**Lantern wind turbine for 12 V battery charging**

**Who and why**
- Owners of cabins, pumps and lights off the grid, whose solar panels fail them in dark, windy weeks.
- A small vertical-axis turbine of the lantern kind: curved blades round an upright axis, on top of a pole.

**Goals**
- Takes wind from any side; starts unaided at 3 m/s.
- Begins charging at 6 m/s.
- Generator good for at least 80 W into the battery, continuously.
- Survives gusts of 40 m/s (ten-minute mean 28 m/s) while the controller brakes it. Sheds no parts if the cable breaks in that storm.

**Limits**
- Rotor turns within 1.0 m across and 0.7 m high.
- Head without pole: at most 14 kg.
- Outdoors, -30 to 50 °C, sun and rain; IP54.
- One service visit a year at most.
- A broken blade can be changed, and the head taken off its pole, with hand tools and without opening the generator.

**Has to fit**
- Pole of DN 40 steel pipe, 48.3 x 4.5 mm, held by the site in two pipe clamps. Its top end belongs to this product; the pipe runs on below.
- Rubber cable 4 x 2.5 mm², 9.6 mm across, up to 10 m long, inside the pole.
- An ordinary 12 V wind controller: it rectifies three phases with six diodes, and brakes by shorting the three leads. It stands apart, with the battery.
- Blades hang at least 2.7 m above ground, out of reach.

**Business**
- 5,000 a year.
- Works cost at most €190, without pole and controller.

**Design reasoning**

**What the wind gives, and what it takes**

At 6 m/s the largest rotor allowed, 1.0 x 0.7 m, meets only 0.5 x 1.2 x 0.7 x 6³ = 91 W of wind, and can take a small share of it. So 80 W is a rating for gales, and light wind is a question of starting and of voltage.

The storm sets the strength. I size for 45 m/s rather than 40, which is a quarter more load. A rotor of 0.9 x 0.6 m then feels about 1.23 kPa x 0.545 m² = 670 N sideways. If the cable breaks, the rim runs at the wind's speed at most: 45 / 0.45 = 100 rad/s, or 950 rpm.

Slim lift blades would take more from the wind but start poorly. I choose five open cups that work by drag. I estimate their standing torque at 49 N m in 45 m/s, so at 3 m/s it is 49 x (3/45)² = 0.22 N m. Everything that rubs or cogs has to stay below that.

**Where the rotor hangs**

A rotor that stands wholly above its generator has its middle at least 303 mm over the housing. With bearings 37 mm apart, the upper one would feel about 7 kN. Instead each cup is held by one arm at mid-height, and the cups hang down round the generator. The arms' middle is then 52 mm above the upper bearing's. With 78 N for unbalance, that bearing carries 748 x 89 / 37 = 1.8 kN, which a 6005 bears easily, with a static rating of about 6.5 kN. Below it sits a 6203, nested in the magnet drum.

The shaft is hardened 420 stainless, because rain reaches its top. Bending is worst at the hub's keyseat: 748 N x 33.5 mm over about 390 mm³ gives 64 MPa.

**Cups at 25,000 a year**

Hand-laminated glass fibre at an hour a blade would cost about €150 a turbine at €30 an hour, out of €190. Injection moulding in PA6-GF30 needs a dear mould but little labour, so the cost aim decides for it.

The cup is 132 mm wide and 74 deep. Its wall is 4.5 mm on the outer flank and 5.5 on the inner one, and thins to 2 in the horns. The arm is 40 mm high and 32 deep. Solid, it would be far too thick to mould, so it is a ribbed channel with 3.5 mm walls, closed by a bonded cover. The cover matters for strength: it makes the arm a closed section, which resists the cup's twist at speed.

A 0.9 kg blade with its mass at 290 mm pulls with 0.9 x 0.29 x 100² = 2.6 kN in the runaway. I estimate 63 MPa where cup and arm join, against about 110 for damp nylon at room temperature. At 50 °C it bears less, and that margin has still to be worked out. Two stainless sleeves in each arm take the screws' clamping force, and stand 2.5 mm into counterbores of the hub. The hub is a 150 x 15 mm aluminium disc; a stamped 3 mm stainless plate closes the sandwich from above, with ten M6 screws.

**A generator that lets go in light wind**

A gearbox would allow a smaller, faster generator, but its oil and seals drag when only 0.22 N m is to hand, and it wants service. So the magnets' drum sits directly on the shaft: 12 poles inside 27 slots, with a 0.6 mm gap. That pairing has 108 small cogging steps a turn, where 36 slots would have 36 larger ones. The magnets are 16.7 mm wide, so that the pulls of their two edges nearly cancel. The bearings' seals don't touch, and the shaft seal has no garter spring. I estimate 0.075 N m to start, and 0.10 at the magnets' tolerances.

Each phase has 153 turns of two 0.8 mm wires. Charging begins at 190 rpm, a rim speed of 9 m/s. To reach 6 m/s I would need half as many turns again in the same slots. Resistance would rise 2.2 times, and the copper loss at 5.9 A from 3 x 0.43 x 5.9² = 45 W to about 100 W, as much as the battery gets. At the brief's 80 W it would be 100 x 0.8² = 64 W. With 10 W of idle losses, that warms the winding by about 74 x 0.34 = 25 K in a gale, far from the 180 °C of its insulation, so this shortfall has to be mended.

At 390 rpm the battery gets 100 W. With 55 W lost in the generator and 20 W in cable and diodes, the shaft needs 175 / 40.8 = 4.3 N m.

Shorted leads are the only brake, so the star point is a plain copper link with nothing in it that can open. The winding limits its own current: 0.284 V per Hz over 9.7 mΩ per Hz is 29 A at most, at any speed. A storm with a mean of 32 m/s turns the braked rotor at an estimated 410 rpm with 15 A, and 360 W through 0.34 K/W heats the winding by 122 K. Insulation is therefore class H.

**A case that clamps the stator**

Two die-cast aluminium pots, 145 mm across their round wall, hold stator and bearings. If their rims met, the stator's length tolerance of ±0.25 mm would leave it loose or the seam open. So I leave the seam 0.6 mm open on purpose: four M5 x 75 screws squeeze the stator between ledges, and a gasket on the spigot behind the seam is squeezed from 3 to 2.4 mm. Ribs carry the winding's heat to the wall.

Mass settles the metal. The pots' walls and floors hold about 0.21 dm³, so iron would add about 1 kg, and a steel hub 1.3 kg. Together they would take a 12 kg head past 14.

**Down the pole**

The neck is a 50.8 x 4 mm steel tube, welded between a blanked plate and a turned flange. At the flange joint, 748 N x 186 mm = 139 N m gives the tube 22 MPa. Four low-head M12 screws hold the flange to its partner on the pole, and a spigot centres it. The leads leave through a gland under the lower bearing and meet the pole's cable in four sealed splices. A wire hanger in the neck carries the cable's weight.

Bearings, seal, wave washer, circlip, keys, gland, screws and splices are bought.

**Putting it together**

The wound, varnished stator is glued into the lower pot after its leads are threaded out. The magnet rotor goes in on a guided ram, since it pulls hard toward the teeth. Wave washer, gasket and upper pot follow, then the neck and the housing screws, then the hub. Covers and sleeves are glued into the blades, which are matched by weight in sets of five. On site, with the pole laid down, blades and top plate go on; the cable is spliced and tied in the open, and slides in with the head.

**Against the brief**

The model that follows still lacks the new coils called for below, which hold up its release.

- Rotor 1.0 x 0.7 m: met, about 900 x 606 mm.
- Head 14 kg: met, about 12 kg; the 14.8 kg total includes the pole's top length.
- Wind from any side: met, as the cups stand round an upright axis.
- Start at 3 m/s: to be tested; 0.10 N m needed at the magnets' tolerances, 0.22 available, both estimated. Stiff grease at -30 °C comes on top, and has to be measured.
- Charging from 6 m/s: missed. It begins at 9 m/s at best, and later if the cups lag the wind. A step-up controller would help, but the brief has an ordinary one. So the coils must get at least half as many turns again, of thinner wire, with the count set by the cups' measured speed; open lines then reach 1.5 x 49 = 73 V or more in the runaway and need covered terminals.
- 80 W continuous: to be tested with the new coils; today's are rated for 100 W by calculation, which by the cups' estimated torque takes a wind of about 25 m/s at best.
- Storm, braked: to be tested. The winding reaches about 146 °C in air of 25 °C, and some 170 °C in air of 50 °C. Many minutes of steady 45 m/s could pass its 180 °C. The sum has to be redone for the new coils, and the case finned if they run no cooler.
- Storm, broken cable: to be tested by spinning. The cover's bond is structural.
- IP54 and -30 to 50 °C: to be tested. Two 3 mm drains open into the sheltered neck.
- Service: planned as a yearly check of the fasteners; there are no brushes or gears. That grease and seal lip last the year isn't shown, and needs an endurance run.
- Blade and head exchange: met. A blade needs its two screws out and the other eight loosened by 5 mm, to lift its sleeves clear; the new one has to match the set's weight. The head needs four screws out, and the splices and cable ties cut.
- Pole and cable: met, if the pipe runs on below its top 447 mm to reach the clamps, and holds the blades at 2.7 m. Controller: open. Its brake has to carry 15 A in a storm, and up to 29 A for moments, which the buyer has yet to confirm.
- €190 at 5,000 a year: not costed, which must be done before moulds are ordered. Moulded blades, die-cast pots, stamped laminations and the lack of a gearbox serve it.

Three weak spots remain. The brake slows the rotor but never holds it, so work waits for wind below 6 m/s, or for a calm if the cable is broken, and a cup is then roped to the pole from below. Such a wind turns the rotor with 49 x (6/45)² = 0.87 N m at most, or 2 N at the rim. A blade lost at 950 rpm would bend the pole: 2.6 kN x 650 mm over 6,213 mm³ is 272 MPa, above S235's yield. So no blade may break: before release, sets aged by sun and damp must outlast a spin in air of 50 °C at 1.2 x 950 = 1,140 rpm, which pulls 1.44 times as hard, or the blades must be made stronger. And the clamps have to be rubber-lined, 0.4 m apart, with the upper one 0.65 m under the arms. I estimate the pole's first mode at 13 Hz then, which five cups meet at 156 rpm, below charging speed with today's coils; with the new ones, the pole's shaking has to be tested there. Unbalance meets the mode at 60 x 13 = 780 rpm, which the braked rotor nears in the worst gusts and a runaway passes. I estimate 125 MPa in the pole then; its welds' fatigue has to be worked out.

design.py (build123d, millimetres) builds the pieces and their assembly, and ends with product, the parts list, where each made piece names the folder of its shop programs. Its other words: bodies: what moves as one, the first standing still; joins: how the copies of a body hold; joints: a tree, each at 0 in the pose drawn; after: joints that move first; flexible: thin and springy; cables: drawn only; order: each copy with the way it comes from, and how far; show: about six seconds of the product at work; stands: false if it is held, hung or bolted down; mounted: what a wall, door or bench holds; along: threaded on before the wire is fixed; in_place: wound, tied or threaded where it sits; carries: the load of its use; yearly: how many are made in a year; spec: the ratings, loads, sizes and flows of such a product; drives: what moves each axis; tools: tool points with their payload; harnesses: wires and cables with their ends, holds and runs, cut to length; tolerances: datums, sizes and fits that matter, by piece. Part 1 of 3:

FILE: design.py
"""Five-blade lantern wind turbine: a drag rotor on a direct-drive three-phase magnet generator, on the top of its pole."""

import functools
import math

from build123d import *


LEAD_IN = 0.5  # chamfer on seats and shaft ends

# ---------------------------------------------------------------- pole and neck
POLE_D, POLE_WALL, POLE_L = 48.3, 4.5, 447  # the top length of a DN 40 pipe
POLE_FLANGE_D, POLE_FLANGE_T = 102, 12
BASE_FLANGE_D, BASE_FLANGE_T = 112, 12.5
FLANGE_HUB, FLANGE_LAND, FLANGE_EDGE = 3, 0.8, 0.8  # blend round the tube, its lip, which melts into the weld, and the edges' chamfer
SOCKET, SOCKET_PLAY, CABLE_HOLE_D = 5.5, 0.6, 36  # the tubes end in sockets of the flanges
FLANGE_SCREWS, FLANGE_PCD, FLANGE_THREAD, FLANGE_PITCH = 4, 78, 12, 1.75
FLANGE_HOLE_D, FLANGE_BORE_D, FLANGE_BORE_DEPTH = 13.5, 19.5, 7  # takes a DIN 7984 M12 head flush
FACE_D, FACE_H = 97, 2.5  # the pole flange's raised face, on which the screws clamp steel on steel
PILOT_D, PILOT_DEPTH, PILOT_PLAY = 54, 3, 0.5  # the pole flange's spigot centres the head
SPIGOT_D, SPIGOT_H, SPIGOT_ROOT = PILOT_D - PILOT_PLAY, FACE_H + PILOT_DEPTH - PILOT_PLAY, 1
HANGER_WIRE, HANGER_R, HANGER_ARC, HANGER_BEND = 2.5, 20, 270, 4  # a wire hanger lies in the neck, and keeps the weight of the pole's cable off the splices
HANGER_SPOKE, HANGER_DROP, HANGER_TIP = 5, 220, 12  # its three straights
HANGER_X = HANGER_R - 2 * HANGER_BEND - HANGER_SPOKE
RECESS = ((CABLE_HOLE_D / 2, PILOT_DEPTH, -FLANGE_EDGE), (PILOT_D / 2, PILOT_DEPTH), (PILOT_D / 2, 0, -FLANGE_EDGE))
SPIGOT = ((CABLE_HOLE_D / 2, -SPIGOT_H, -FLANGE_EDGE), (SPIGOT_D / 2, -SPIGOT_H, -FLANGE_EDGE), (SPIGOT_D / 2, -FACE_H, SPIGOT_ROOT),
          (FACE_D / 2, -FACE_H, -LEAD_IN), (FACE_D / 2, 0, SPIGOT_ROOT))
NECK_D, NECK_WALL, NECK_H = 50.8, 4, 76  # 2 inch drawn tube; height over both its flanges
NECK_PLATE_T, NECK_PLAY, NECK_SHORT = 6.35, 0.4, 3  # 1/4 inch plate, welded on both sides; the tube ends short of the plate's top
NECK_TUBE_Z = BASE_FLANGE_T - SOCKET
NECK_TUBE_L = NECK_H - NECK_SHORT - NECK_TUBE_Z

# ---------------------------------------------------------------- generator housing (heights from its underside)
CASE_D, CASE_H, CASE_WALL, CASE_FLOOR = 145, 63, 4, 3.5  # wall and floor
CASE_DRAFT, CORE_DRAFT, PIN_DRAFT, CASE_ROUND, ROOF_ROUND, CAST_FILLET = 1, 2, 2.5, 1, 2, 1.5
CAST_STOCK, CORE_STOCK = 0.5, 0.3  # left for machining on faces, and at the mouths of cored bores
SEAM_Z, SEAM_GAP = CASE_H / 2, 0.6  # the seam stays open, so that the screws clamp the stator between the halves' ledges
LOWER_LIP, UPPER_LIP = SEAM_Z - SEAM_GAP / 2, SEAM_Z + SEAM_GAP / 2
REGISTER_D, REGISTER_H, REGISTER_PLAY, REGISTER_EDGE = 142, 3, 0.02, 0.3  # the lower half's spigot enters the upper half, and puts the bearings in line
GASKET_D, GASKET_BORE, GASKET_T, GASKET_ROOM = 141.2, 130.4, 3, 2.4  # it lies on the spigot, centres on the stator, and passes inside the screws
REGISTER_TOP = SEAM_Z + REGISTER_H
RECESS_TOP, ROOM_R = REGISTER_TOP + GASKET_ROOM, CASE_D / 2 - CASE_WALL
LOWER_CAST_H, UPPER_CAST_H = REGISTER_TOP + CAST_STOCK, CASE_H - UPPER_LIP + CAST_STOCK
LOWER_RIM, UPPER_RIM = Plane((0, 0, LOWER_CAST_H), x_dir=(1, 0, 0), z_dir=(0, 0, -1)), Plane.XY.offset(CASE_H - UPPER_CAST_H)  # the castings' parting planes
CROWN, EXIT_FOOT_D, EXIT_D, EXIT_Z, EXIT_BLEND, EXIT_BORE = 3, 59, 44, 73, 6, 30  # the raised shaft exit under the hub
BOLTS, BOLT_PCD, BOLT_HOLE_D = 4, 142, 5.5
BOLT_THREAD, BOLT_PITCH, BOLT_L = 5, 0.8, 75  # the screws run into the neck's plate, and their nuts lock them
BOSS_D, BOSS_BLEND = 12.5, 6
BOLT_BORE_D, BOLT_SEAT_Z, BOSS_INNER_D = 9, 58, 10.5
CASE_TURN = 11  # where the screw bosses stand
SEAT_RIBS, SEAT_RIB_W, SEAT_RIB_R, SEAT_RIB_ROOT = 8, 3.5, 63, 2.5  # ribs that carry the stator and take its heat, from one boss to the next
SEAT_RIB_STEP = 360 / BOLTS / (SEAT_RIBS + 1)
GUSSETS, GUSSET_W, GUSSET_R, GUSSET_H = 6, 3.5, 37, 9  # round each bearing boss; they end short of the star point
WELL_D, WELL_DEPTH = 41.5, 16  # the leads' way out, under the lower bearing; it reaches into the neck
WINDOW_D, WINDOW_H, WINDOW_X, WINDOW_Z = 28.5, 7, 13, 3  # leads and condensate pass into the well through a DIN 850 cutter's slot, 5 below the bearing's seat
GLAND_THREAD, GLAND_PITCH, GLAND_THREAD_L, GLAND_BOSS_D = 16, 1.5, 8, 22.5  # EN 62444 M16 x 1.5
GLAND_TOP, GLAND_DRILL = GLAND_THREAD_L - WELL_DEPTH, GLAND_THREAD - GLAND_PITCH
DRAINS, DRAIN_D, DRAIN_R = 2, 3, 14.2  # open holes at the lowest point, below the gland's mouth: the housing drains and breathes into the sheltered neck
EARTH_R, EARTH_TURN, EARTH_BOSS_D, EARTH_Z = 32.5, 60, 10, 8  # the earth lead's boss, on the floor between two gussets
EARTH_SCREW_L, EARTH_LUG_T, EARTH_WASHER = 8, 0.8, (5.1, 9.2, 1.2)  # its screw has the housing screws' thread; DIN 127 B5: bore, outside, thickness
EARTH = Rot(0, 0, EARTH_TURN) * Pos(EARTH_R, 0, 0)

# ---------------------------------------------------------------- stator and magnet rotor
# 27 slots and 12 poles give 108 cogging steps a turn. The magnets are so wide that the pulls of their two edges cancel, and the rotor starts in a light wind.
STATOR_D, STATOR_BORE, STACK_L, SLOTS = 130, 80, 30, 27
LOWER_PLAY, UPPER_PLAY, PUNCH_SCATTER = 0.08, 0.16, 0.06  # it slips in cold; heat-conducting adhesive fills the play below, and paste above
STACK_SCATTER = 0.25  # the die gauges the strip and counts the sheets to suit; seam, gasket and wave washer take up the half sheet that is left
LUG_W, LUG_H, LUG_L, LUG_TURN = 5, 1.5, 12, 45  # a lug on the lowest sheets stands between two ribs, and turns the leads to their window
LOWER_STATOR_SEAT, UPPER_STATOR_SEAT = STATOR_D + LOWER_PLAY, STATOR_D + UPPER_PLAY
STACK_Z, STACK_TOP = SEAM_Z - STACK_L / 2, SEAM_Z + STACK_L / 2
TOOTH_W, TOOTH_TIP, YOKE, SLOT_MOUTH = 5.4, 1.2, 5.5, 2.2
SLOT_IN, SLOT_OUT = STATOR_BORE / 2 + TOOTH_TIP, STATOR_D / 2 - YOKE
SLOT_FLARE = math.pi / SLOTS  # of each flank, in radians
SLOT_CENTRE = (SLOT_OUT + TOOTH_W / 2) / (1 + math.sin(SLOT_FLARE))  # of the round bottom
LINER_T, LINER_OVER, WEDGE_T = 0.25, 2, 0.8
LINER_L = STACK_L + 2 * LINER_OVER
LINER_Z, SLOT_STEP = STACK_Z - LINER_OVER, 360 / SLOTS
# A two-layer lap winding in star. Each phase is three groups of three coils in series; the middle coil of a group is reversed.
PHASES, GROUPS, GROUP_COILS, COIL_SPAN, PHASE_SHIFT = 3, 3, 3, 2, 3  # span and shift in slots
COIL_TURNS, STRANDS, WIRE_D = 17, 2, 0.8  # wound for a 12 V battery, in class 200 enamel; bare copper is half of a coil's end, and 0.37 of a slot
LAYER_R, LAYER_GAP = 51.6, LINER_T  # where the two coil sides in a slot meet; a separator parts those of two phases
HEAD_IN, HEAD_OUT, HEAD_LIFT, HEAD_H = 42.5, 60, 1.8, 9  # the coils' ends; heights from the liners' ends
BUNDLE_W, BUNDLE_ROUND, SHOULDER_W, SHOULDER_H = 5.2, 2, 5.5, 2.5  # a coil's end, and the slope by which it leaves its slot
TAIL_D, TAIL_R, JUMPER_R, START_Z, FINISH_Z = 1.7, 38.5, 41, -3.6, -7.2  # the sleeved ends of each group, inside the lower head
STAR_D, STAR_LAP, TAIL_BEND = 1.8, 1, 2  # a copper link is the star point; each finish lies along it for one slot's pitch
SPLICE_T, SPLICE_GRIP, SPLICE_ARC, SPLICE_TURN = 0.4, 0.01, 9, 4  # a band crimped round each finish and the link; its length and place in degrees
STAR_R, STAR_ARC = TAIL_R - (TAIL_D + STAR_D) / 2, ((PHASES - 1) * PHASE_SHIFT + STAR_LAP) * SLOT_STEP
LAST_COIL = (GROUP_COILS - 1) * COIL_SPAN  # slots from a group's first coil to its last
FINISH_SLOT, TAIL_ROOT = LAST_COIL - SLOTS // GROUPS, HEAD_IN + BUNDLE_ROUND
TAPE_W, TAPE_T, LOOP_W = 2, 0.3, 13.5  # the lacing
PHASE_TAPE_W, PHASE_TAPE_T, PHASE_TAPE_START = 6, 0.13, 0.35  # on each coil's end, from that share of its length on, where the next coil lies against it
END_DISC_BORE, END_BAND_H = 82, LINER_OVER + HEAD_H + TAPE_T  # a disc and a band of the liners' paper part each head from the housing
END_DISC_D = 2 * (HEAD_OUT + LINER_T)
POLES, AIR_GAP, MAGNET_W, MAGNET_T, GLUE_LINE = 12, 0.6, 16.7, 4, 0.05
MAGNET_R, MAGNET_EDGE, MAGNET_SCATTER = STATOR_BORE / 2 - AIR_GAP, 0.3, 0.05  # the last is the ground width's tolerance
DRUM_D, DRUM_BORE, DRUM_RECESS_D, DRUM_RECESS = 75, 22, 55, 13  # the lower bearing nests in the drum

# ---------------------------------------------------------------- shaft and bearings
LOWER_BEARING, LOWER_BEARING_Z = (17, 24.4, 40, 12), 15  # 6203, greased for life: bore, inner ring, outside, width
UPPER_BEARING, UPPER_BEARING_Z = (25, 32, 47, 12), 52  # 6005
LOWER_BEARING_TOP, UPPER_BEARING_TOP = LOWER_BEARING_Z + LOWER_BEARING[3], UPPER_BEARING_Z + UPPER_BEARING[3]
BOSS_WALL, BALL_SHARE, BALL_PLAY = 3.5, 0.29, 0.02  # a ball's diameter as a share of outside less bore
WAVE_D, WAVE_BORE, WAVE_T, WAVE_GAP, WAVE_PRESS = 46.5, 40, 0.4, 1.5, 0.2  # preloads the bearings
SEAL_D, SEAL_H, SEAL_Z = 35, 6, 66  # lip seal 25 x 35 x 6
WAVE_SEAT_Z, SEAL_TOP = UPPER_BEARING_TOP + WAVE_GAP, SEAL_Z + SEAL_H
COLLAR_D, DRUM_PRESS, BEARING_PRESS, HUB_PLAY = 31, 0.03, 0.005, 0.02  # the bearings' seats are drawn in the middle of k5
UNDERCUT_W, UNDERCUT_DEPTH, UNDERCUT_R, UNDERCUT_RAMP = 2, 0.2, 0.6, 15  # DIN 509 E 0.6 x 0.2 at each ground shoulder
CENTRE_D, CENTRE_CONE_D, CENTRE_DEPTH = 2.5, 5.3, 5  # DIN 332 A 2.5 in both ends
CLIP_GROOVE_D, CLIP_GROOVE_W, CLIP_T, SHAFT_FOOT = 16.2, 1.1, 1, 12.4  # DIN 471 17 x 1
NUT_THREAD, NUT_PITCH, NUT_THREAD_L, RELIEF_D, RELIEF_W, THREAD_EDGE = 16, 1.5, 24, 13.7, 3, 1.2
DRUM_KEY, HUB_KEY = (6, 14, 3.5, 2.8), (5, 12, 3, 2.3)  # DIN 6885 A: side, length, depth in shaft, in hub
DIE_R = 0.25  # corners of the drum's keyway and grooves

# ---------------------------------------------------------------- hub
HUB_D, HUB_T, HUB_Z, HUB_EDGE = 150, 15, 75, 0.8
HUB_BORE = 17
HUB_TOP = HUB_Z + HUB_T
DRUM_KEY_Z, HUB_KEY_Z = STACK_TOP - UNDERCUT_W - DRUM_KEY[1] / 2, HUB_Z + HUB_T / 2
RELIEF_Z, SHAFT_TOP = HUB_TOP - LEAD_IN, HUB_TOP + NUT_THREAD_L
# The shaft's four ground seats: diameter, the height of the shoulder, and of the free end.
LOWER_SEAT, DRUM_SEAT = (LOWER_BEARING[0] + BEARING_PRESS, LOWER_BEARING_TOP, SHAFT_FOOT), (DRUM_BORE + DRUM_PRESS, STACK_TOP, LOWER_BEARING_TOP)
UPPER_SEAT, HUB_SEAT = (UPPER_BEARING[0] + BEARING_PRESS, UPPER_BEARING_Z, HUB_Z), (HUB_BORE - HUB_PLAY, HUB_Z, RELIEF_Z)
KEYSEATS = (DRUM_KEY, DRUM_BORE, DRUM_KEY_Z), (HUB_KEY, HUB_BORE, HUB_KEY_Z)
PLATE_D, PLATE_T = 138, 3.04  # 11 gauge sheet
PLATE_BORE = 40
SCREW_RADII, SCREW_THREAD, SCREW_PITCH, SCREW_HOLE_D, SCREW_L = (38, 62), 6, 1, 6.6, 60
LOCK_WASHER, PLAIN_WASHER = (6.1, 11.8, 1.6), (6.4, 12, 1.6)  # DIN 127 B6 and ISO 7089 M6: bore, outside, thickness
NUT_LOCK_WASHER, NUT_WASHER = (16.2, 27.4, 3.5), (17, 30, 3)  # DIN 127 B16 and ISO 7089 M16

# ---------------------------------------------------------------- blade
# A blade's own axes: x outward from the rotor's axis, y along the rotor's axis, z from the cup's rim to its back.
BLADES, ROTOR_TURN = 5, -23
ROTOR_R, OUTER_A, OUTER_B = 450, 276, 303  # the outer rim is an ellipse: reach and half axes
INNER_R, INNER_A, INNER_B = 318, 230, 278  # the inner rim
TIP_X, TIP_LEAN, TIP_ROUND = 136, 7, 6
CUP_DEPTH, TIP_DEPTH = 74, 66
CUP_NOSE, TIP_NOSE = 18, 12  # radius of the trough's bottom
CUP_SECTIONS, OVERRUN = 25, 3  # the lofts run past the tips and the rim, and are trimmed there
WALL, INNER_WALL, NOSE_WALL, TIP_WALL = 4.5, 5.5, 5.5, 2  # the cup is thickest from the arm to the trough's bottom, where it is bent most, and light in the horns
TAPER_START, TAPER_END = 0.1, 0.6  # shares of a horn's length, between which its wall thins
ARM_X, ARM_H, ARM_DEPTH, ARM_BLEND = 22, 40, 32, 30
ARM_PROUD, ARM_DRAFT, SEAT_X, SEAT_RUNOUT = 0.5, 1, 80, 5  # the arm is drafted, but flat and parallel where it is clamped
ARM_WALL = 3.5  # it has the cup's wall from its last cross rib on
HOLLOW_HALF, HOLLOW_BLEND = ARM_H / 2 + ARM_PROUD - ARM_WALL, 35
ARCH_PAD = 1.2  # the arm's back is so much thicker where it runs into the cup
RIM_OFFSET = 14  # from the rim's plane to the screws' plane: half a sleeve's diameter of nylon stays under the cover's seat
RIB, RIB_DRAFT, RIB_ROOT, BAY, BAYS = 2, 0.6, 1, 41, 5  # the arm's ribs
ARM_BOSS_W, POCKET_W, POCKETS, WEB = 16, 9, 4, 3  # each sleeve lies in a boss of the arm's full height, cored by a row of pockets between webs
CROSS_RIBS = tuple(SCREW_RADII[1] + (ARM_BOSS_W - RIB) / 2 + k * BAY for k in range(BAYS + 1))  # the first is the outer boss's face
TIE_X, TIE_T = 316, 3.5  # a bulkhead carries the pull of the cup's inner rim across the arm's end
MOUTH_HALF, MOUTH_H, MOUTH_L = 43, 32, 40  # the hollow opens through the cup's flank, so that the mould's core draws
# The blade bears pull and bending without its cover. The bonded cover shuts the arm's section, and so keeps the cup from twisting at speed.
COVER_SEAT, TONGUE_T, COVER_LEDGE, COVER_PLAY = 2.4, 1.5, 2, 0.2  # a solid arm is too thick to mould: it is cored, and shut by a cover that is bonded in
BOND_LINE, SKIRT_T, SKIRT_H, SKIRT_END = 0.15, 1.4, 6, 2  # in each bay a skirt of the cover laps on both walls, so that the glue works in shear
COVER_T = COVER_SEAT - BOND_LINE
GUTTER_W, GUTTER_DEPTH, WEEP_L, WEEP_W, WEEP_Y = 12, 1.5, 8, 2, -25  # water passes over the cross ribs, and in the last bay over the long one, and leaves by a slot at the bulkhead's foot
COVER_FLARE_X, COVER_END_PLAY, SEAT_ROUND = 277, 0.5, 0.6  # the cover widens with the blend; its gate's stub has room at the root
SLEEVE_D, SLEEVE_BORE, SLEEVE_EDGE = 11.112, 6.6, 0.4  # 7/16 inch tube that keeps the screws' force off the nylon
SLEEVE_HOLE_D, SLEEVE_HOLE_DRAFT = 11.25, 0.5  # it slips in and is bonded, so that the nylon has no hoop strain; the hole widens from its middle
SLEEVE_SPIGOT, SLEEVE_SEAT_D = 2.5, 11.3  # it stands out under the arm, and locates the blade in a counterbore of the hub
SLEEVE_L = ARM_H + SLEEVE_SPIGOT

# ---------------------------------------------------------------- heights above the floor
POLE_TOP = POLE_L - SOCKET + POLE_FLANGE_T
BASE_Z = POLE_TOP + FACE_H
HANGER_Z = BASE_Z + NECK_TUBE_Z + HANGER_WIRE / 2
CASE_Z = BASE_Z + NECK_H
ARM_Z = CASE_Z + HUB_TOP + ARM_H / 2
LEAD_D, LEAD_R = 3, 2.7  # 1.5 mm2 silicone leads for 180 C, and where the four holes of the gland's seal stand
CABLE_D = 9.6  # 4 x 2.5 mm2 rubber cable, for -40 to 90 C

# ---------------------------------------------------------------- ratings, from the sizes above
# An ordinary 12 V wind controller rectifies with six diodes, straight into the battery. Charging begins at 190 rpm, a rim speed of 9 m/s.
# A free drag rotor's rim runs at the wind's speed at most, so the 100 W are the generator's rating, reached only in a gale.
RATED_WATTS, BATTERY_VOLTS, BRIDGE_VOLTS = 100, 13.8, 1.6
REMANENCE, LINKED_SHARE, WINDING_FACTOR = 1.18, 0.86, 0.945  # N38SH at 55 C in tesla
TURN_METRES, COPPER_OHMS, TURN_HENRY = 0.134, 0.021, 66e-9  # with the coils' ends; a metre of 1 mm2 at 75 C; a phase of one turn
CORE_OHMS, IDLE_WATTS = 0.08, 10  # 10 m of the cable; estimated for iron, bearings and seal
PHASE_TURNS = GROUPS * GROUP_COILS * COIL_TURNS
PHASE_OHMS = COPPER_OHMS * TURN_METRES * PHASE_TURNS / (STRANDS * math.pi / 4 * WIRE_D ** 2)  # 0.43 ohm
POLE_FLUX = LINKED_SHARE * REMANENCE * MAGNET_T / (MAGNET_T + AIR_GAP) * MAGNET_W * STACK_L / 1e6  # 0.44 mWb
VOLTS_A_HZ, OHMS_A_HZ = 4.44 * WINDING_FACTOR * PHASE_TURNS * POLE_FLUX, 2 * math.pi * TURN_HENRY * PHASE_TURNS ** 2  # a phase's open voltage, and its reactance
BATTERY_AMPS = RATED_WATTS / BATTERY_VOLTS
RATED_HZ = math.ceil((BATTERY_VOLTS + BRIDGE_VOLTS + 2 * (PHASE_OHMS + CORE_OHMS) * BATTERY_AMPS) / (2.34 * VOLTS_A_HZ - 3 / math.pi * OHMS_A_HZ * BATTERY_AMPS))
RATED_RPM = 120 * RATED_HZ // POLES  # 390 rpm
PHASE_AMPS = round(math.sqrt(2 / 3) * BATTERY_AMPS, 1)  # 5.9 A
LOST_WATTS = round(PHASES * PHASE_OHMS * PHASE_AMPS ** 2 + IDLE_WATTS)  # 55 W
RATED_TORQUE = round((RATED_WATTS + LOST_WATTS + (BRIDGE_VOLTS + 2 * CORE_OHMS * BATTERY_AMPS) * BATTERY_AMPS) / (RATED_RPM * math.pi / 30), 1)  # 4.3 N m
# The controller brakes by shorting the leads, and nothing in the generator can open that circuit. The winding's reactance bounds the current at any speed.
SHORT_AMPS = round(VOLTS_A_HZ / OHMS_A_HZ)  # 29 A
MOST_TORQUE = round(PHASES * VOLTS_A_HZ * SHORT_AMPS * POLES / (8 * math.pi))  # 12 N m with warm magnets
SHOCK_TORQUE = 26  # at the moment of shorting, twice the most that cold magnets give
# A storm with gusts of 45 m/s has a ten-minute mean of 32. Shorted, the rotor then turns at 410 rpm, and at 760 in the gusts.
# The winding loses 360 W through 0.34 K/W, and so reaches 146 C in air of 25 C; its insulation is class H, for 180 C.
BRAKE_AMPS = 15  # in that storm; leads, splices and cable bear it without end
# Only a broken line lets the rotor run free, at 950 rpm in such a gust. A magnet then pulls with 5 N on its glue, and a blade with 2.6 kN, which with the wind is
# 63 MPa where the cup joins the arm, 57 in the trough and 46 round the sleeves; damp PA6-GF30 bears 110. The five pulls cancel in hub and top plate; bearings and pole feel only what the blades differ by.
STORM_WIND, STORM_FORCE, CUP_FORCE = 45, 670, 150  # m/s; the drag of the rotor and of one cup in N
BLADE_KG, BLADE_MASS_R, UNBALANCE = 0.9, 290, 0.03  # blades matched within 1% leave so much of one blade's pull at worst
UNBALANCE_FORCE = round(1000 * UNBALANCE * BLADE_KG * BLADE_MASS_R * (STORM_WIND / ROTOR_R) ** 2)  # 78 N

ON_FLOOR = (Align.CENTER, Align.CENTER, Align.MIN)


def tan(degrees):
    return math.tan(math.radians(degrees))


def half_section(*corners):
    """A closed outline of (radius, height) corners on the XZ plane; a third number rounds its corner, or chamfers it if negative."""
    with BuildSketch(Plane.XZ) as section:
        with BuildLine():
            Polyline(*[corner[:2] for corner in corners], close=True)
        make_face()
        for r, z, size in (corner for corner in corners if len(corner) == 3):
            vertex = section.vertices().sort_by_distance((r, z))[0]
            if size > 0:
                fillet(vertex, size)
            else:
                chamfer(vertex, -size)
    return section.sketch


def drafted(sketch, height, angle):
    """A prism that stands on a sketch; its sides lean in by the angle, or out if that is negative."""
    with BuildPart() as prism:
        extrude(sketch, height, dir=(0, 0, 1))
        draft(prism.faces().filter_by(Plane.XY, reverse=True), Plane.XY, angle)
    return prism.part


def wire_along(path, d):
    with BuildPart() as wire:
        with BuildSketch(Plane(path @ 0, z_dir=path % 0)):
            Circle(d / 2)
        sweep(path=path)
    return wire.part


# ================================================================ blade
def rim_point(reach, a, b, share):
    """The point of an elliptic rim at a share of its length: -1 and 1 are the tips."""
    angle = share * math.acos((TIP_X - OVERRUN - reach + a) / a)
    return Vector(reach - a + a * math.cos(angle), b * math.sin(angle))


def rims(share):
    return rim_point(ROTOR_R, OUTER_A, OUTER_B, share), rim_point(INNER_R, INNER_A, INNER_B, share)


def flank_slope(width, depth, nose):
    """The angle, in radians, at which a flank rises from the rim to meet the nose."""
    return math.atan2(width / 2, nose - depth) - math.acos(nose / math.hypot(width / 2, depth - nose))


FLANK_LEAN = 90 - math.degrees(flank_slope(ROTOR_R - INNER_R, CUP_DEPTH, CUP_NOSE))


def cup_wall(share, middle):
    """The wall at a share of the cup's length: it eases from its thickness in the middle to that of the tips."""
    t = min(max((abs(share) - TAPER_START) / (TAPER_END - TAPER_START), 0), 1)
    return middle + (TIP_WALL - middle) * t * t * (3 - 2 * t)


def cup_section(share, inset):
    """The trough's section from rim to rim: two flanks and a round nose. The inset is that of the outer flank's middle, and follows the wall from there."""
    (outer, inner), (outer_tip, inner_tip) = rims(share), rims(1)
    width, narrowest = (outer - inner).length, (outer_tip - inner_tip).length
    fullness = (width - narrowest) / (ROTOR_R - INNER_R - narrowest)
    nose, depth = TIP_NOSE + (CUP_NOSE - TIP_NOSE) * fullness, TIP_DEPTH + (CUP_DEPTH - TIP_DEPTH) * fullness
    at_outer, at_inner, at_nose = (inset / WALL * cup_wall(share, middle) for middle in (WALL, INNER_WALL, NOSE_WALL))
    across = (outer - inner).normalized() / math.sin(flank_slope(width, depth, nose))
    outer, inner = outer - across * at_outer, inner + across * at_inner
    width, nose, depth = (outer - inner).length, nose - at_nose, depth - at_nose
    slope = flank_slope(width, depth, nose)
    bow = [Vector(0, depth - nose) + Vector(math.sin(slope * k / 3), math.cos(slope * k / 3)) * nose for k in range(4)]
    step, flank = nose * slope / 3, (bow[-1].Y + OVERRUN + inset) / math.sin(slope)
    side = bow + [bow[-1] + Vector(math.cos(slope), -math.sin(slope)) * (step * k + (flank - 4 * step) * (k / 4) ** 2) for k in range(1, 5)]
    lean = (at_inner - at_outer) * across.length / 2 / depth  # keeps the nose in the middle between unlike flanks
    points = [Vector(way * p.X - lean * p.Y, p.Y) for way, flank_points in ((-1, side[:0:-1]), (1, side)) for p in flank_points]
    with BuildSketch(Plane((outer + inner) / 2, x_dir=outer - inner, z_dir=(outer - inner).cross(Vector(0, 0, 1)))) as section:
        with BuildLine():
            add(Edge.make_spline(points, parameters=list(range(len(points)))))
            Line(points[-1], points[0])
        make_face()
    return section.sketch


@functools.cache
def cup_body(inset):
    """The crescent as a solid with blunt tips; inset by the wall, the room in it."""
    sections, at_tip = [cup_section(2 * k / (CUP_SECTIONS - 1) - 1, inset) for k in range(CUP_SECTIONS)], inset / WALL * TIP_WALL
    tips = Plane((TIP_X, 0, 0), z_dir=(1, 0, -tan(TIP_LEAN))).offset(at_tip)
    with BuildPart() as cup:
        loft(sections)
        split(bisect_by=tips)
        fillet([end.edges().sort_by(SortBy.LENGTH)[-1] for end in cup.faces().filter_by(tips)], TIP_ROUND - at_tip)
    return cup.part


def arm_prism(inset, end):
    """The arm from its root to x = end, a D with drafted sides and a rounded back; with an inset, the hollow in it."""
    half, depth = ARM_H / 2 + ARM_PROUD - inset, ARM_DEPTH - inset
    heights = (-OVERRUN - inset, 0.12 * depth, 0.38 * depth, 0.6 * depth, 0.85 * depth)
    side = [(half - z * tan(ARM_DRAFT), z) for z in heights] + [(0.4 * half, depth)]
    poles = [(ARM_X + z * tan(ARM_DRAFT), y, z) for y, z in side + [(-y, z) for y, z in side[::-1]]]
    with BuildPart() as arm:
        with BuildLine() as outline:
            BSpline(poles, [0, 0, 0, *range(10), 9, 9, 9], 3)
            Line(poles[-1], poles[0])
        extrude(Face(outline.wire()), end - ARM_X, dir=(1, 0, 0))
    return arm.part


@functools.cache
def blade_body(inset=0, blend=ARM_BLEND):
    """Cup and arm blended into one, cut off at the rim's plane: the blade's outside, or with an inset its inner skin."""
    cup, arm = cup_body(inset), arm_prism(inset, (ROTOR_R + INNER_R) / 2)
    with BuildPart() as body:
        add([cup, arm])
        fillet(body.edges().filter_by(lambda edge: edge.bounding_box().min.X > INNER_R - ARM_BLEND and edge.center().Z > 0), blend)
        split(bisect_by=Plane.XY)
    return body.part


def cover_outline(play, end_play=0):
    """The arm cover and its seat: a strip that flares toward the cup, a lip's width inside the blend."""
    half, lip, end = HOLLOW_HALF + COVER_LEDGE - play, ARM_WALL - COVER_LEDGE + play, INNER_R + 2 * WALL
    start, blend = ARM_X + lip + end_play, ARM_BLEND + lip
    with BuildSketch() as outline:
        with Locations((end, 0)):
            Rectangle(end - start, 2 * half, align=(Align.MAX, Align.CENTER))
            fillet(outline.vertices().group_by(Axis.X)[0], COVER_LEDGE)
            Rectangle(end - COVER_FLARE_X, 2 * (MOUTH_HALF + COVER_LEDGE - play), align=(Align.MAX, Align.CENTER))
        with Locations((COVER_FLARE_X, half + blend), (COVER_FLARE_X, -half - blend)):
            Ellipse(blend / math.cos(math.radians(FLANK_LEAN)), blend, mode=Mode.SUBTRACT)
        fillet(outline.vertices().group_by(Axis.X)[-2], COVER_LEDGE)
    return outline.sketch


def mouth(play):
    """An arch along the arm and through the cup's flank: the hollow flares no further than this."""
    with BuildPart() as arch:
        with BuildSketch(Plane.YZ):
            with Locations(Location((0, -OVERRUN), 180)):
                Ellipse(MOUTH_HALF - play, MOUTH_H + OVERRUN - play)
        extrude(amount=INNER_R + MOUTH_L)
        split(bisect_by=Plane.XY)
    return arch.part


def tongue(play, gap=0):
    """The arch, as far as it lies in the cup's wall or in the cup: the cover's tongue, and its seat."""
    arch, back = mouth(play), cup_body(WALL - TONGUE_T + gap)
    with BuildPart() as plug:
        add(arch)
        add(back, mode=Mode.INTERSECT)
        fillet(plug.edges().filter_by(lambda edge: edge.center().Z > COVER_SEAT and edge.bounding_box().min.X < INNER_R + WALL), SEAT_ROUND)
    return plug.part


def arm_seat(height=ARM_H):
    """What is taken off the arm's top, so that it lies flat under the top plate; it runs out without a notch."""
    with BuildPart() as cheek:
        with Locations((0, ARM_H / 2, 0)):
            Box(SEAT_X, height, ARM_DEPTH, align=Align.MIN)
        fillet(cheek.edges().filter_by(Axis.Z).group_by(Axis.X)[-1].sort_by(Axis.Y)[0], SEAT_RUNOUT)
    return cheek.part


def sleeve_pin():
    """The upper half of a sleeve's hole, from the arm's middle along y."""
    with BuildPart() as pin:
        Cone(SLEEVE_HOLE_D / 2, SLEEVE_HOLE_D / 2 + ARM_H / 2 * tan(SLEEVE_HOLE_DRAFT), ARM_H / 2, rotation=(-90, 0, 0), align=ON_FLOOR)
    return pin.part


def arm_cell(hollow, start, end, low=RIB / 2, high=2 * MOUTH_HALF):
    """What lies of the hollow between two cross walls, and above the long rib or between two webs, with its corners rounded."""
    with BuildSketch() as bay:
        with Locations((start, low)):
            Rectangle(end - start, high - low, align=Align.MIN)
    between = drafted(bay.sketch, CUP_DEPTH, RIB_DRAFT)
    with BuildPart() as cell:
        add(hollow)
        add(between, mode=Mode.INTERSECT)
        ribs = cell.faces().filter_by(GeomType.PLANE).filter_by(lambda face: face.center().Z > RIB and face.center().Y < ARM_H and face.center().X < INNER_R + MOUTH_L)
        fillet([edge for edge in ribs.edges() if edge.center().Z > RIB and edge.center().X < INNER_R + MOUTH_L], RIB_ROOT)
    return cell.part


@functools.cache
def arm_cells():
    """The hollow of the arm: the bosses' pockets, two rows of cells under the cover's seat, and one beyond the bulkhead, which opens in the ledge of the tongue's seat."""
    plain, flared = arm_prism(ARM_WALL, INNER_R), blade_body(WALL, HOLLOW_BLEND)
    (inner, outer), step = SCREW_RADII, (2 * HOLLOW_HALF + WEB) / POCKETS
    spans = [(ARM_X + ARM_WALL, inner - ARM_BOSS_W / 2), (inner + ARM_BOSS_W / 2, outer - ARM_BOSS_W / 2), *[(x + RIB / 2, x + BAY - RIB / 2) for x in CROSS_RIBS[:-1]]]
    pockets = [(r - POCKET_W / 2, r + POCKET_W / 2, *across) for r in SCREW_RADII for across in ((WEB / 2, step - WEB / 2), (step + WEB / 2,))]
    row = [*[arm_cell(plain, *span) for span in spans + pockets], arm_cell(flared, CROSS_RIBS[-1] + RIB / 2, TIE_X - TIE_T / 2)]
    arch, recess, seat = mouth(COVER_LEDGE), tongue(0), cover_outline(0)
    with BuildPart() as opening:
        with Locations((-ARCH_PAD * tan(FLANK_LEAN), 0, -ARCH_PAD)):
            add(flared)
        add(arch, mode=Mode.INTERSECT)
        split(bisect_by=Plane((TIE_X + TIE_T / 2, 0, 0), z_dir=(1, 0, -tan(RIB_DRAFT))))
        add(recess)
    with BuildPart() as gutter:
        with Locations((CROSS_RIBS[-1] + BAY / 2, 0, COVER_SEAT)):
            Box(GUTTER_W, GUTTER_W, 2 * GUTTER_DEPTH, align=(Align.MAX, Align.CENTER, Align.CENTER))
            with GridLocations(0, HOLLOW_HALF + RIB / 2, 1, 2):
                Box(BAYS * BAY, GUTTER_W, 2 * GUTTER_DEPTH, align=(Align.MAX, Align.CENTER, Align.CENTER))
        fillet(gutter.edges().group_by(Axis.Z)[-1], RIB_ROOT)
    with BuildPart() as cells:
        extrude(seat, COVER_SEAT, both=True)
        fillet(cells.edges().group_by(Axis.Z)[-1], SEAT_ROUND)
        add([*row, *[cell.mirror(Plane.XZ) for cell in row], opening.part, gutter.part])
    return cells.part


@functools.cache
def make_blade():
    body, room, cells, seat, pin = blade_body(), cup_body(WALL), arm_cells(), arm_seat(), sleeve_pin()
    with BuildPart() as blade:
        add(body)
        add(room, mode=Mode.SUBTRACT)
        add(cells, mode=Mode.SUBTRACT)
        # flat seats for the hub and the top plate, and holes for the sleeves
        add([seat, seat.mirror(Plane.XZ)], mode=Mode.SUBTRACT)
        with Locations(*[(r, 0, RIM_OFFSET) for r in SCREW_RADII]):
            add([pin, pin.mirror(Plane.XZ)], mode=Mode.SUBTRACT)
    return blade.part


@functools.cache
def cover_body():
    """The cover's strip, its skirts, and its tongue, which still reaches into the cup."""
    with BuildSketch() as foot:
        RectangleRounded(BAY - RIB - 2 * SKIRT_END, SKIRT_T, SEAT_ROUND)
    outline, plug, skirt = cover_outline(COVER_PLAY, COVER_END_PLAY), tongue(COVER_PLAY, BOND_LINE), drafted(foot.sketch, COVER_T + SKIRT_H, ARM_DRAFT)
    with BuildPart() as body:
        extrude(outline, COVER_T, dir=(0, 0, 1))
        fillet(body.edges().group_by(Axis.Z)[-1], SEAT_ROUND)
        add(plug)
        with Locations((CROSS_RIBS[0] + BAYS * BAY / 2, 0)):
            with GridLocations(BAY, 2 * (HOLLOW_HALF - COVER_PLAY) - SKIRT_T, BAYS, 2):
                add(skirt)
        with BuildSketch():
            with Locations((TIE_X, WEEP_Y)):
                SlotOverall(WEEP_L, WEEP_W)
        extrude(amount=COVER_T, mode=Mode.SUBTRACT)
    return body.part


def make_arm_cover():
    """Flush with the arm's flat face; its tongue lies flush in the cup's flank."""
    body, room = cover_body(), cup_body(WALL)
    with BuildPart() as cover:
        add(body)
        add(room, mode=Mode.SUBTRACT)
    return cover.part


def make_arm_sleeve():
    with BuildPart() as sleeve:
        Cylinder(SLEEVE_D / 2, SLEEVE_L, align=ON_FLOOR)
        chamfer(sleeve.edges().filter_by(GeomType.CIRCLE), SLEEVE_EDGE)
        Hole(SLEEVE_BORE / 2)
    return sleeve.part


# ================================================================ hub
def screw_places():
    """Five radial pairs, the first along x."""
    return [Rot(0, 0, 360 / BLADES * k) * Pos(r, 0, 0) for k in range(BLADES) for r in SCREW_RADII]


def make_hub():
    side, _, _, keyway = HUB_KEY
    section = half_section((HUB_BORE / 2, 0, -LEAD_IN), (HUB_D / 2, 0, -HUB_EDGE), (HUB_D / 2, HUB_T, -HUB_EDGE), (HUB_BORE / 2, HUB_T, -LEAD_IN))
    with BuildPart() as hub:
        revolve(section, Axis.Z)
        Box(HUB_BORE / 2 + keyway, side, HUB_T, align=(Align.MIN, Align.CENTER, Align.MIN), mode=Mode.SUBTRACT)
        with Locations(*[Pos(0, 0, HUB_T) * place for place in screw_places()]):
            CounterBoreHole(SCREW_THREAD / 2, SLEEVE_SEAT_D / 2, SLEEVE_SPIGOT)
    return hub.part


def make_top_plate():
    with BuildPart() as plate:
        with BuildSketch():
            Circle(PLATE_D / 2)
            Circle(PLATE_BORE / 2, mode=Mode.SUBTRACT)
            with Locations(*screw_places()):
                Circle(SCREW_HOLE_D / 2, mode=Mode.SUBTRACT)
        extrude(amount=PLATE_T)
    return plate.part


# ================================================================ shaft and magnet rotor
def seat_corners(d, shoulder, end, stock=0):
    """A ground seat from its chamfered end to its shoulder, where it is undercut; with stock, as it is turned."""
    way, floor = math.copysign(1, end - shoulder), d / 2 - UNDERCUT_DEPTH
    ramp = shoulder + way * (UNDERCUT_W - UNDERCUT_DEPTH / tan(UNDERCUT_RAMP))
    return [(d / 2 + stock, end, -LEAD_IN - stock), (d / 2 + stock, shoulder + way * (UNDERCUT_W + stock / tan(UNDERCUT_RAMP))), (floor, ramp), (floor, shoulder, UNDERCUT_R)]


def centre_corners(end, way):
    """A centre hole, from the shaft's axis out to its end face."""
    cone, point = (CENTRE_CONE_D - CENTRE_D) / 2 / tan(30), CENTRE_D / 2 / tan(59)
    return [(0, end + way * (CENTRE_DEPTH + point)), (CENTRE_D / 2, end + way * CENTRE_DEPTH), (CENTRE_D / 2, end + way * cone), (CENTRE_CONE_D / 2, end)]


def make_shaft():
    section = half_section(
        *centre_corners(SHAFT_FOOT, 1), *seat_corners(*LOWER_SEAT), *seat_corners(*DRUM_SEAT),
        (COLLAR_D / 2, STACK_TOP, -LEAD_IN), (COLLAR_D / 2, UPPER_BEARING_Z, -LEAD_IN), *seat_corners(*UPPER_SEAT)[::-1], *seat_corners(*HUB_SEAT)[::-1],
        (RELIEF_D / 2, RELIEF_Z), (RELIEF_D / 2, RELIEF_Z + RELIEF_W), (NUT_THREAD / 2, RELIEF_Z + RELIEF_W),
        (NUT_THREAD / 2, SHAFT_TOP, -THREAD_EDGE), *centre_corners(SHAFT_TOP, -1)[::-1])
    with BuildPart() as shaft:
        revolve(section, Axis.Z)
        with BuildSketch(Plane.XY.offset(LOWER_BEARING_Z)):  # the circlip's groove
            Circle(COLLAR_D / 2)
            Circle(CLIP_GROOVE_D / 2, mode=Mode.SUBTRACT)
        extrude(amount=-CLIP_GROOVE_W, mode=Mode.SUBTRACT)
        for (side, length, depth, _), d, z in KEYSEATS:
            with BuildSketch(Plane.YZ.offset(d / 2 - depth)):
                with Locations((0, z)):
                    SlotOverall(length, side, rotation=90)
            extrude(amount=side, mode=Mode.SUBTRACT)
    return shaft.part


def drum_outline():
    """The drum from above, with a groove for each magnet."""
    with BuildSketch() as outline:
        Circle(DRUM_D / 2)
        with PolarLocations(MAGNET_R - MAGNET_T - GLUE_LINE, POLES):
            Rectangle(MAGNET_T, MAGNET_W + 4 * GLUE_LINE, align=(Align.MIN, Align.CENTER), mode=Mode.SUBTRACT)
        fillet(outline.vertices(), DIE_R)
    return outline.sketch


def drum_bore(stock=0):
    """The bore with its keyway."""
    side, _, _, keyway = DRUM_KEY
    with BuildSketch() as bore:
        Circle(DRUM_BORE / 2 - stock)
        Rectangle(DRUM_BORE / 2 + keyway, side, align=(Align.MIN, Align.CENTER))
        fillet(bore.vertices().group_by(Axis.X)[-1], DIE_R)
    return bore.sketch


def make_rotor_drum(stock=0):
    """Sintered iron, the magnets' return path; with stock, as it is pressed."""
    outline, bore = drum_outline(), drum_bore(stock)
    recess = half_section((0, 0), (DRUM_RECESS_D / 2, 0), (DRUM_RECESS_D / 2, DRUM_RECESS, CAST_FILLET), (0, DRUM_RECESS))
    mouths = [half_section((0, z), (DRUM_BORE / 2 + LEAD_IN, z), (DRUM_BORE / 2, z + way * LEAD_IN), (0, z + way * LEAD_IN)) for z, way in ((DRUM_RECESS, 1), (STACK_L, -1))]
    with BuildPart() as drum:
        extrude(outline, STACK_L)
        revolve(recess, Axis.Z, mode=Mode.SUBTRACT)
        for mouth in mouths:
            revolve(mouth, Axis.Z, mode=Mode.SUBTRACT)
        extrude(bore, STACK_L, mode=Mode.SUBTRACT)
    return drum.part

def make_magnet(stock=0):
    """A tile with a flat back on x = 0, magnetised along x; north and south face outward in turn. With stock, as it is sintered."""
    with BuildPart() as magnet:
        with BuildSketch():
            with Locations((-stock, 0)):
                Rectangle(2 * MAGNET_T, MAGNET_W + 2 * stock, align=(Align.MIN, Align.CENTER))
            with Locations(Location((MAGNET_T - MAGNET_R, 0), 180)):
                Circle(MAGNET_R + stock, mode=Mode.INTERSECT)
        extrude(amount=STACK_L)
        chamfer(magnet.edges().filter_by(Axis.Z), MAGNET_EDGE + 2 * stock)
    return magnet.part


# ================================================================ stator
def slot_half_width(r, inset):
    """Between parallel teeth the slot widens outward."""
    return r * math.tan(SLOT_FLARE) - (TOOTH_W / 2 + inset) / math.cos(SLOT_FLARE)


def slot_outline(inset, start):
    """The pear-shaped slot that lies along x, from the radius start to its round bottom."""
    near, radius = slot_half_width(start, inset), SLOT_OUT - SLOT_CENTRE - inset
    x, y = SLOT_CENTRE - radius * math.sin(SLOT_FLARE), radius * math.cos(SLOT_FLARE)
    with BuildSketch() as slot:
        with BuildLine():
            Polyline((x, y), (start, near), (start, -near), (x, -y))
            ThreePointArc((x, -y), (SLOT_OUT - inset, 0), (x, y))
        make_face()
    return slot.sketch


def make_stator_core():
    slot = slot_outline(0, SLOT_IN)
    with BuildPart() as core:
        with BuildSketch():
            Circle(STATOR_D / 2)
            Circle(STATOR_BORE / 2, mode=Mode.SUBTRACT)
            with PolarLocations(0, SLOTS):
                add(slot, mode=Mode.SUBTRACT)
            with PolarLocations(STATOR_BORE / 2, SLOTS):
                Rectangle(3 * TOOTH_TIP, SLOT_MOUTH, mode=Mode.SUBTRACT)
        extrude(amount=STACK_L)
        with BuildSketch():
            with PolarLocations(STATOR_D / 2, 1, LUG_TURN):
                RectangleRounded(2 * LUG_H, LUG_W, LEAD_IN)
        extrude(amount=LUG_L)
    return core.part


def make_slot_liner():
    outside, inside = slot_outline(0, SLOT_IN), slot_outline(LINER_T, SLOT_IN - 1)
    with BuildPart() as liner:
        with BuildSketch():
            with Locations((-SLOT_OUT, 0)):
                add(outside)
                add(inside, mode=Mode.SUBTRACT)
        extrude(amount=LINER_L)
    return liner.part


def make_slot_wedge():
    with BuildPart() as wedge:
        Box(WEDGE_T, 2 * slot_half_width(SLOT_IN, LINER_T), LINER_L, align=(Align.MIN, Align.CENTER, Align.MIN))
    return wedge.part


def make_slot_separator():
    with BuildPart() as separator:
        Box(LINER_L, 2 * slot_half_width(LAYER_R - LAYER_GAP / 2, LINER_T), LINER_T, align=ON_FLOOR)
    return separator.part


def make_end_disc():
    with BuildPart() as disc:
        Cylinder(END_DISC_D / 2, LINER_T, align=ON_FLOOR)
        Hole(END_DISC_BORE / 2)
    return disc.part


def make_end_band():
    """One turn of tape round a head; its lap is left out"""
    with BuildPart() as band:
        Cylinder(END_DISC_D / 2, END_BAND_H, align=ON_FLOOR)
        Hole(HEAD_OUT)
    return band.part


def at_slot(slot, r, z=0):
    """A point at a radius in the direction of a slot, or between two."""
    return Vector(r, 0, z).rotate(Axis.Z, slot * SLOT_STEP)


def coil_side(way):
    """The half of a lined slot toward the bore (-1) or the yoke (1). At both ends it slopes away under the coil that crosses it."""
    slot, near = slot_outline(LINER_T, SLOT_IN + WEDGE_T), LAYER_R + way * LAYER_GAP / 2
    crest, far, top = near + way * SHOULDER_W, near + way * 2 * SHOULDER_W, LINER_L + SHOULDER_H
    flank = half_section((near, 0), (crest, -SHOULDER_H), (far, -SHOULDER_H), (far, top), (crest, top), (near, LINER_L))
    with BuildPart() as side:
        extrude(slot, 2 * LINER_L, both=True)
        extrude(flank, 2 * TOOTH_W, both=True, mode=Mode.INTERSECT)
    return side.part


def coil_way():
    """The middle line of a coil's end, seen along the axis."""
    return Edge.make_three_point_arc(at_slot(0, HEAD_IN + BUNDLE_W / 2), at_slot(COIL_SPAN / 2, (HEAD_IN + HEAD_OUT) / 2), at_slot(COIL_SPAN, HEAD_OUT - BUNDLE_W / 2))


def coil():
    """From the inner layer of slot 0 to the outer layer two slots on."""
    inner, outer, way = coil_side(-1), coil_side(1), coil_way()
    with BuildPart() as end:
        with BuildSketch():
            SlotArc(way, BUNDLE_W)
        extrude(amount=HEAD_H - HEAD_LIFT, dir=(0, 0, 1))
        fillet(end.edges().filter_by(Plane.XY), BUNDLE_ROUND)
    with BuildPart() as loop:
        add([inner, outer.rotate(Axis.Z, COIL_SPAN * SLOT_STEP)])
        with Locations((0, 0, -HEAD_H), (0, 0, LINER_L + HEAD_LIFT)):
            add(end.part)
    return loop.part


def jumper():
    """From the last coil of a group to the first of the next. It climbs, and so passes the other phases' jumpers."""
    slots, steps = SLOTS / GROUPS - LAST_COIL, 12
    with BuildLine() as path:
        Spline([at_slot(LAST_COIL + slots * k / steps, JUMPER_R if 0 < k < steps else TAIL_ROOT, FINISH_Z + (START_Z - FINISH_Z) * k / steps)
                for k in range(steps + 1)])
    return wire_along(path.wire(), TAIL_D)


def tails():
    """The start points at the axis and takes a lead. The finish turns aside, and lies along the star link."""
    with BuildLine() as start:
        Line(at_slot(0, TAIL_ROOT, START_Z), at_slot(0, TAIL_R, START_Z))
    with BuildLine() as finish:
        Line(at_slot(FINISH_SLOT, TAIL_ROOT), at_slot(FINISH_SLOT, TAIL_R))
        CenterArc((0, 0), TAIL_R, FINISH_SLOT * SLOT_STEP, STAR_LAP * SLOT_STEP)
        fillet(finish.vertices().sort_by_distance(at_slot(FINISH_SLOT, TAIL_R))[0], TAIL_BEND)
    return [wire_along(start.wire(), TAIL_D), Pos(0, 0, FINISH_Z) * wire_along(finish.wire(), TAIL_D)]


def make_phase_winding():
    """The room that one phase fills: nine coils, two jumpers and two tails."""
    turn, link, ends = coil(), jumper(), tails()
    places = [Rot(0, 0, k * COIL_SPAN * SLOT_STEP) for k in range(GROUP_COILS)]
    with BuildPart() as group:
        with Locations(*places):
            add(turn)
        with Locations(*[place * Pos(LAYER_R, 0, LINER_OVER) for place in places[1:]]):  # neighbours lie on each other in the slot that they share
            Box(2 * LAYER_GAP, BUNDLE_W, STACK_L, align=ON_FLOOR)
    with BuildPart() as phase:
        with PolarLocations(0, GROUPS):
            add(group.part)
        with PolarLocations(0, GROUPS - 1, angular_range=360 - 360 / GROUPS):
            add(link)
        add(ends)
    return phase.part


def make_phase_tape():
    """On the inner flank of a coil's end, about that end's mid-plane."""
    way = coil_way()
    start, centre = way @ PHASE_TAPE_START, way.arc_center
    with BuildPart() as tape:
        with BuildSketch(Plane(start, x_dir=centre - start, z_dir=way % PHASE_TAPE_START)):
            with Locations(((BUNDLE_W + PHASE_TAPE_T) / 2, 0)):
                Rectangle(PHASE_TAPE_T, PHASE_TAPE_W)
        revolve(axis=Axis(centre, (0, 0, 1)), revolution_arc=math.degrees((1 - PHASE_TAPE_START) * way.length / way.radius))
    return tape.part


def make_star_link():
    with BuildLine() as path:
        CenterArc((0, 0), STAR_R, 0, STAR_ARC)
    return wire_along(path.wire(), STAR_D)


def make_lacing():
    """One length of tape: a hitch round the coils' ends over each tooth, and on to the next along the head's face at z = 0."""
    middle, height = (HEAD_IN + HEAD_OUT) / 2, HEAD_H - HEAD_LIFT
    with BuildPart() as hitch:
        with BuildSketch(Plane.XZ):
            with Locations((0, -height / 2)):
                RectangleRounded(LOOP_W + 2 * TAPE_T, height + 2 * TAPE_T, BUNDLE_ROUND + TAPE_T)
                RectangleRounded(LOOP_W, height, BUNDLE_ROUND, mode=Mode.SUBTRACT)
        extrude(amount=TAPE_W / 2, both=True)
    with BuildPart() as lacing:
        with BuildSketch():
            Circle(middle + TAPE_W / 2)
            Circle(middle - TAPE_W / 2, mode=Mode.SUBTRACT)
        extrude(amount=TAPE_T)
        with PolarLocations(middle, SLOTS, SLOT_STEP / 2):
            add(hitch.part)
    return lacing.part


# ================================================================ housing
def case_outline(inset):
    """The housing from above: a circle with four screw bosses."""
    with BuildSketch() as outline:
        Circle(CASE_D / 2 - inset)
        with PolarLocations(BOLT_PCD / 2, BOLTS):
            Circle(BOSS_D / 2 - inset)
        fillet(outline.vertices().filter_by(lambda v: abs(math.hypot(v.X, v.Y) - CASE_D / 2 + inset) < 0.01), BOSS_BLEND + inset)
    return outline.sketch


def room_outline():
    """The inside of the housing at its seam: four screw bosses, and the stator's ribs between them."""
    with BuildSketch() as outline:
        Circle(ROOM_R)
        with PolarLocations(BOLT_PCD / 2, BOLTS):
            Circle(BOSS_INNER_D / 2, mode=Mode.SUBTRACT)
        for k in range(SEAT_RIBS):
            with PolarLocations(SEAT_RIB_R, BOLTS, (k + 1) * SEAT_RIB_STEP):
                RectangleRounded(2 * (ROOM_R - SEAT_RIB_R), SEAT_RIB_W, CASE_ROUND, align=(Align.MIN, Align.CENTER), mode=Mode.SUBTRACT)
        fillet(outline.vertices().filter_by(lambda v: abs(math.hypot(v.X, v.Y) - ROOM_R) < 0.01), SEAT_RIB_ROOT)
    return outline.sketch


def cored(d, mouth, floor, angle=CORE_DRAFT):
    """The two corners of a cored bore that will be machined to d: drafted, with stock on its wall."""
    r = d / 2 - CORE_STOCK
    return (r, mouth), (r - abs(floor - mouth) * tan(angle), floor)


def case_half(height, ledge, edge, recess=0):
    """What both castings share, from their rim at z = 0 on: a drafted pot with screw bosses and a rounded edge, and ribs for the stator, stepped at the depth ledge."""
    pot, room = drafted(case_outline(0), height, CASE_DRAFT), drafted(room_outline(), height - CASE_FLOOR, CORE_DRAFT)
    (mouth, corner), (rim, step) = cored(LOWER_STATOR_SEAT, recess, ledge), cored(REGISTER_D, 0, recess, 2 * PIN_DRAFT)
    seat = half_section((0, 0), *([rim, (*step, CASE_ROUND)] if recess else []), mouth, (*corner, CASE_ROUND), (0, ledge))
    with BuildPart() as core:
        add(room)
        fillet(core.edges().group_by(Axis.Z)[-1], CASE_ROUND)
        revolve(seat, Axis.Z)
    with BuildPart() as half:
        add(pot)
        fillet(half.edges().group_by(Axis.Z)[-1], edge)
        add(core.part, mode=Mode.SUBTRACT)
    return half.part


def screw_core(rim, seat, bore_top=None):
    """The two tapered pins that meet in the middle of a screw boss; the outer one may carry the lead of a counterbore."""
    mouth, waist = cored(BOLT_HOLE_D, rim, (rim + seat) / 2, PIN_DRAFT)
    bore = cored(BOLT_BORE_D, bore_top, seat, 2 * PIN_DRAFT)[::-1] if bore_top else ()
    section = half_section((0, rim), mouth, waist, (mouth[0], seat), *bore, (0, bore_top or seat))
    with BuildPart() as pins:
        revolve(section, Axis.Z)
    return pins.part
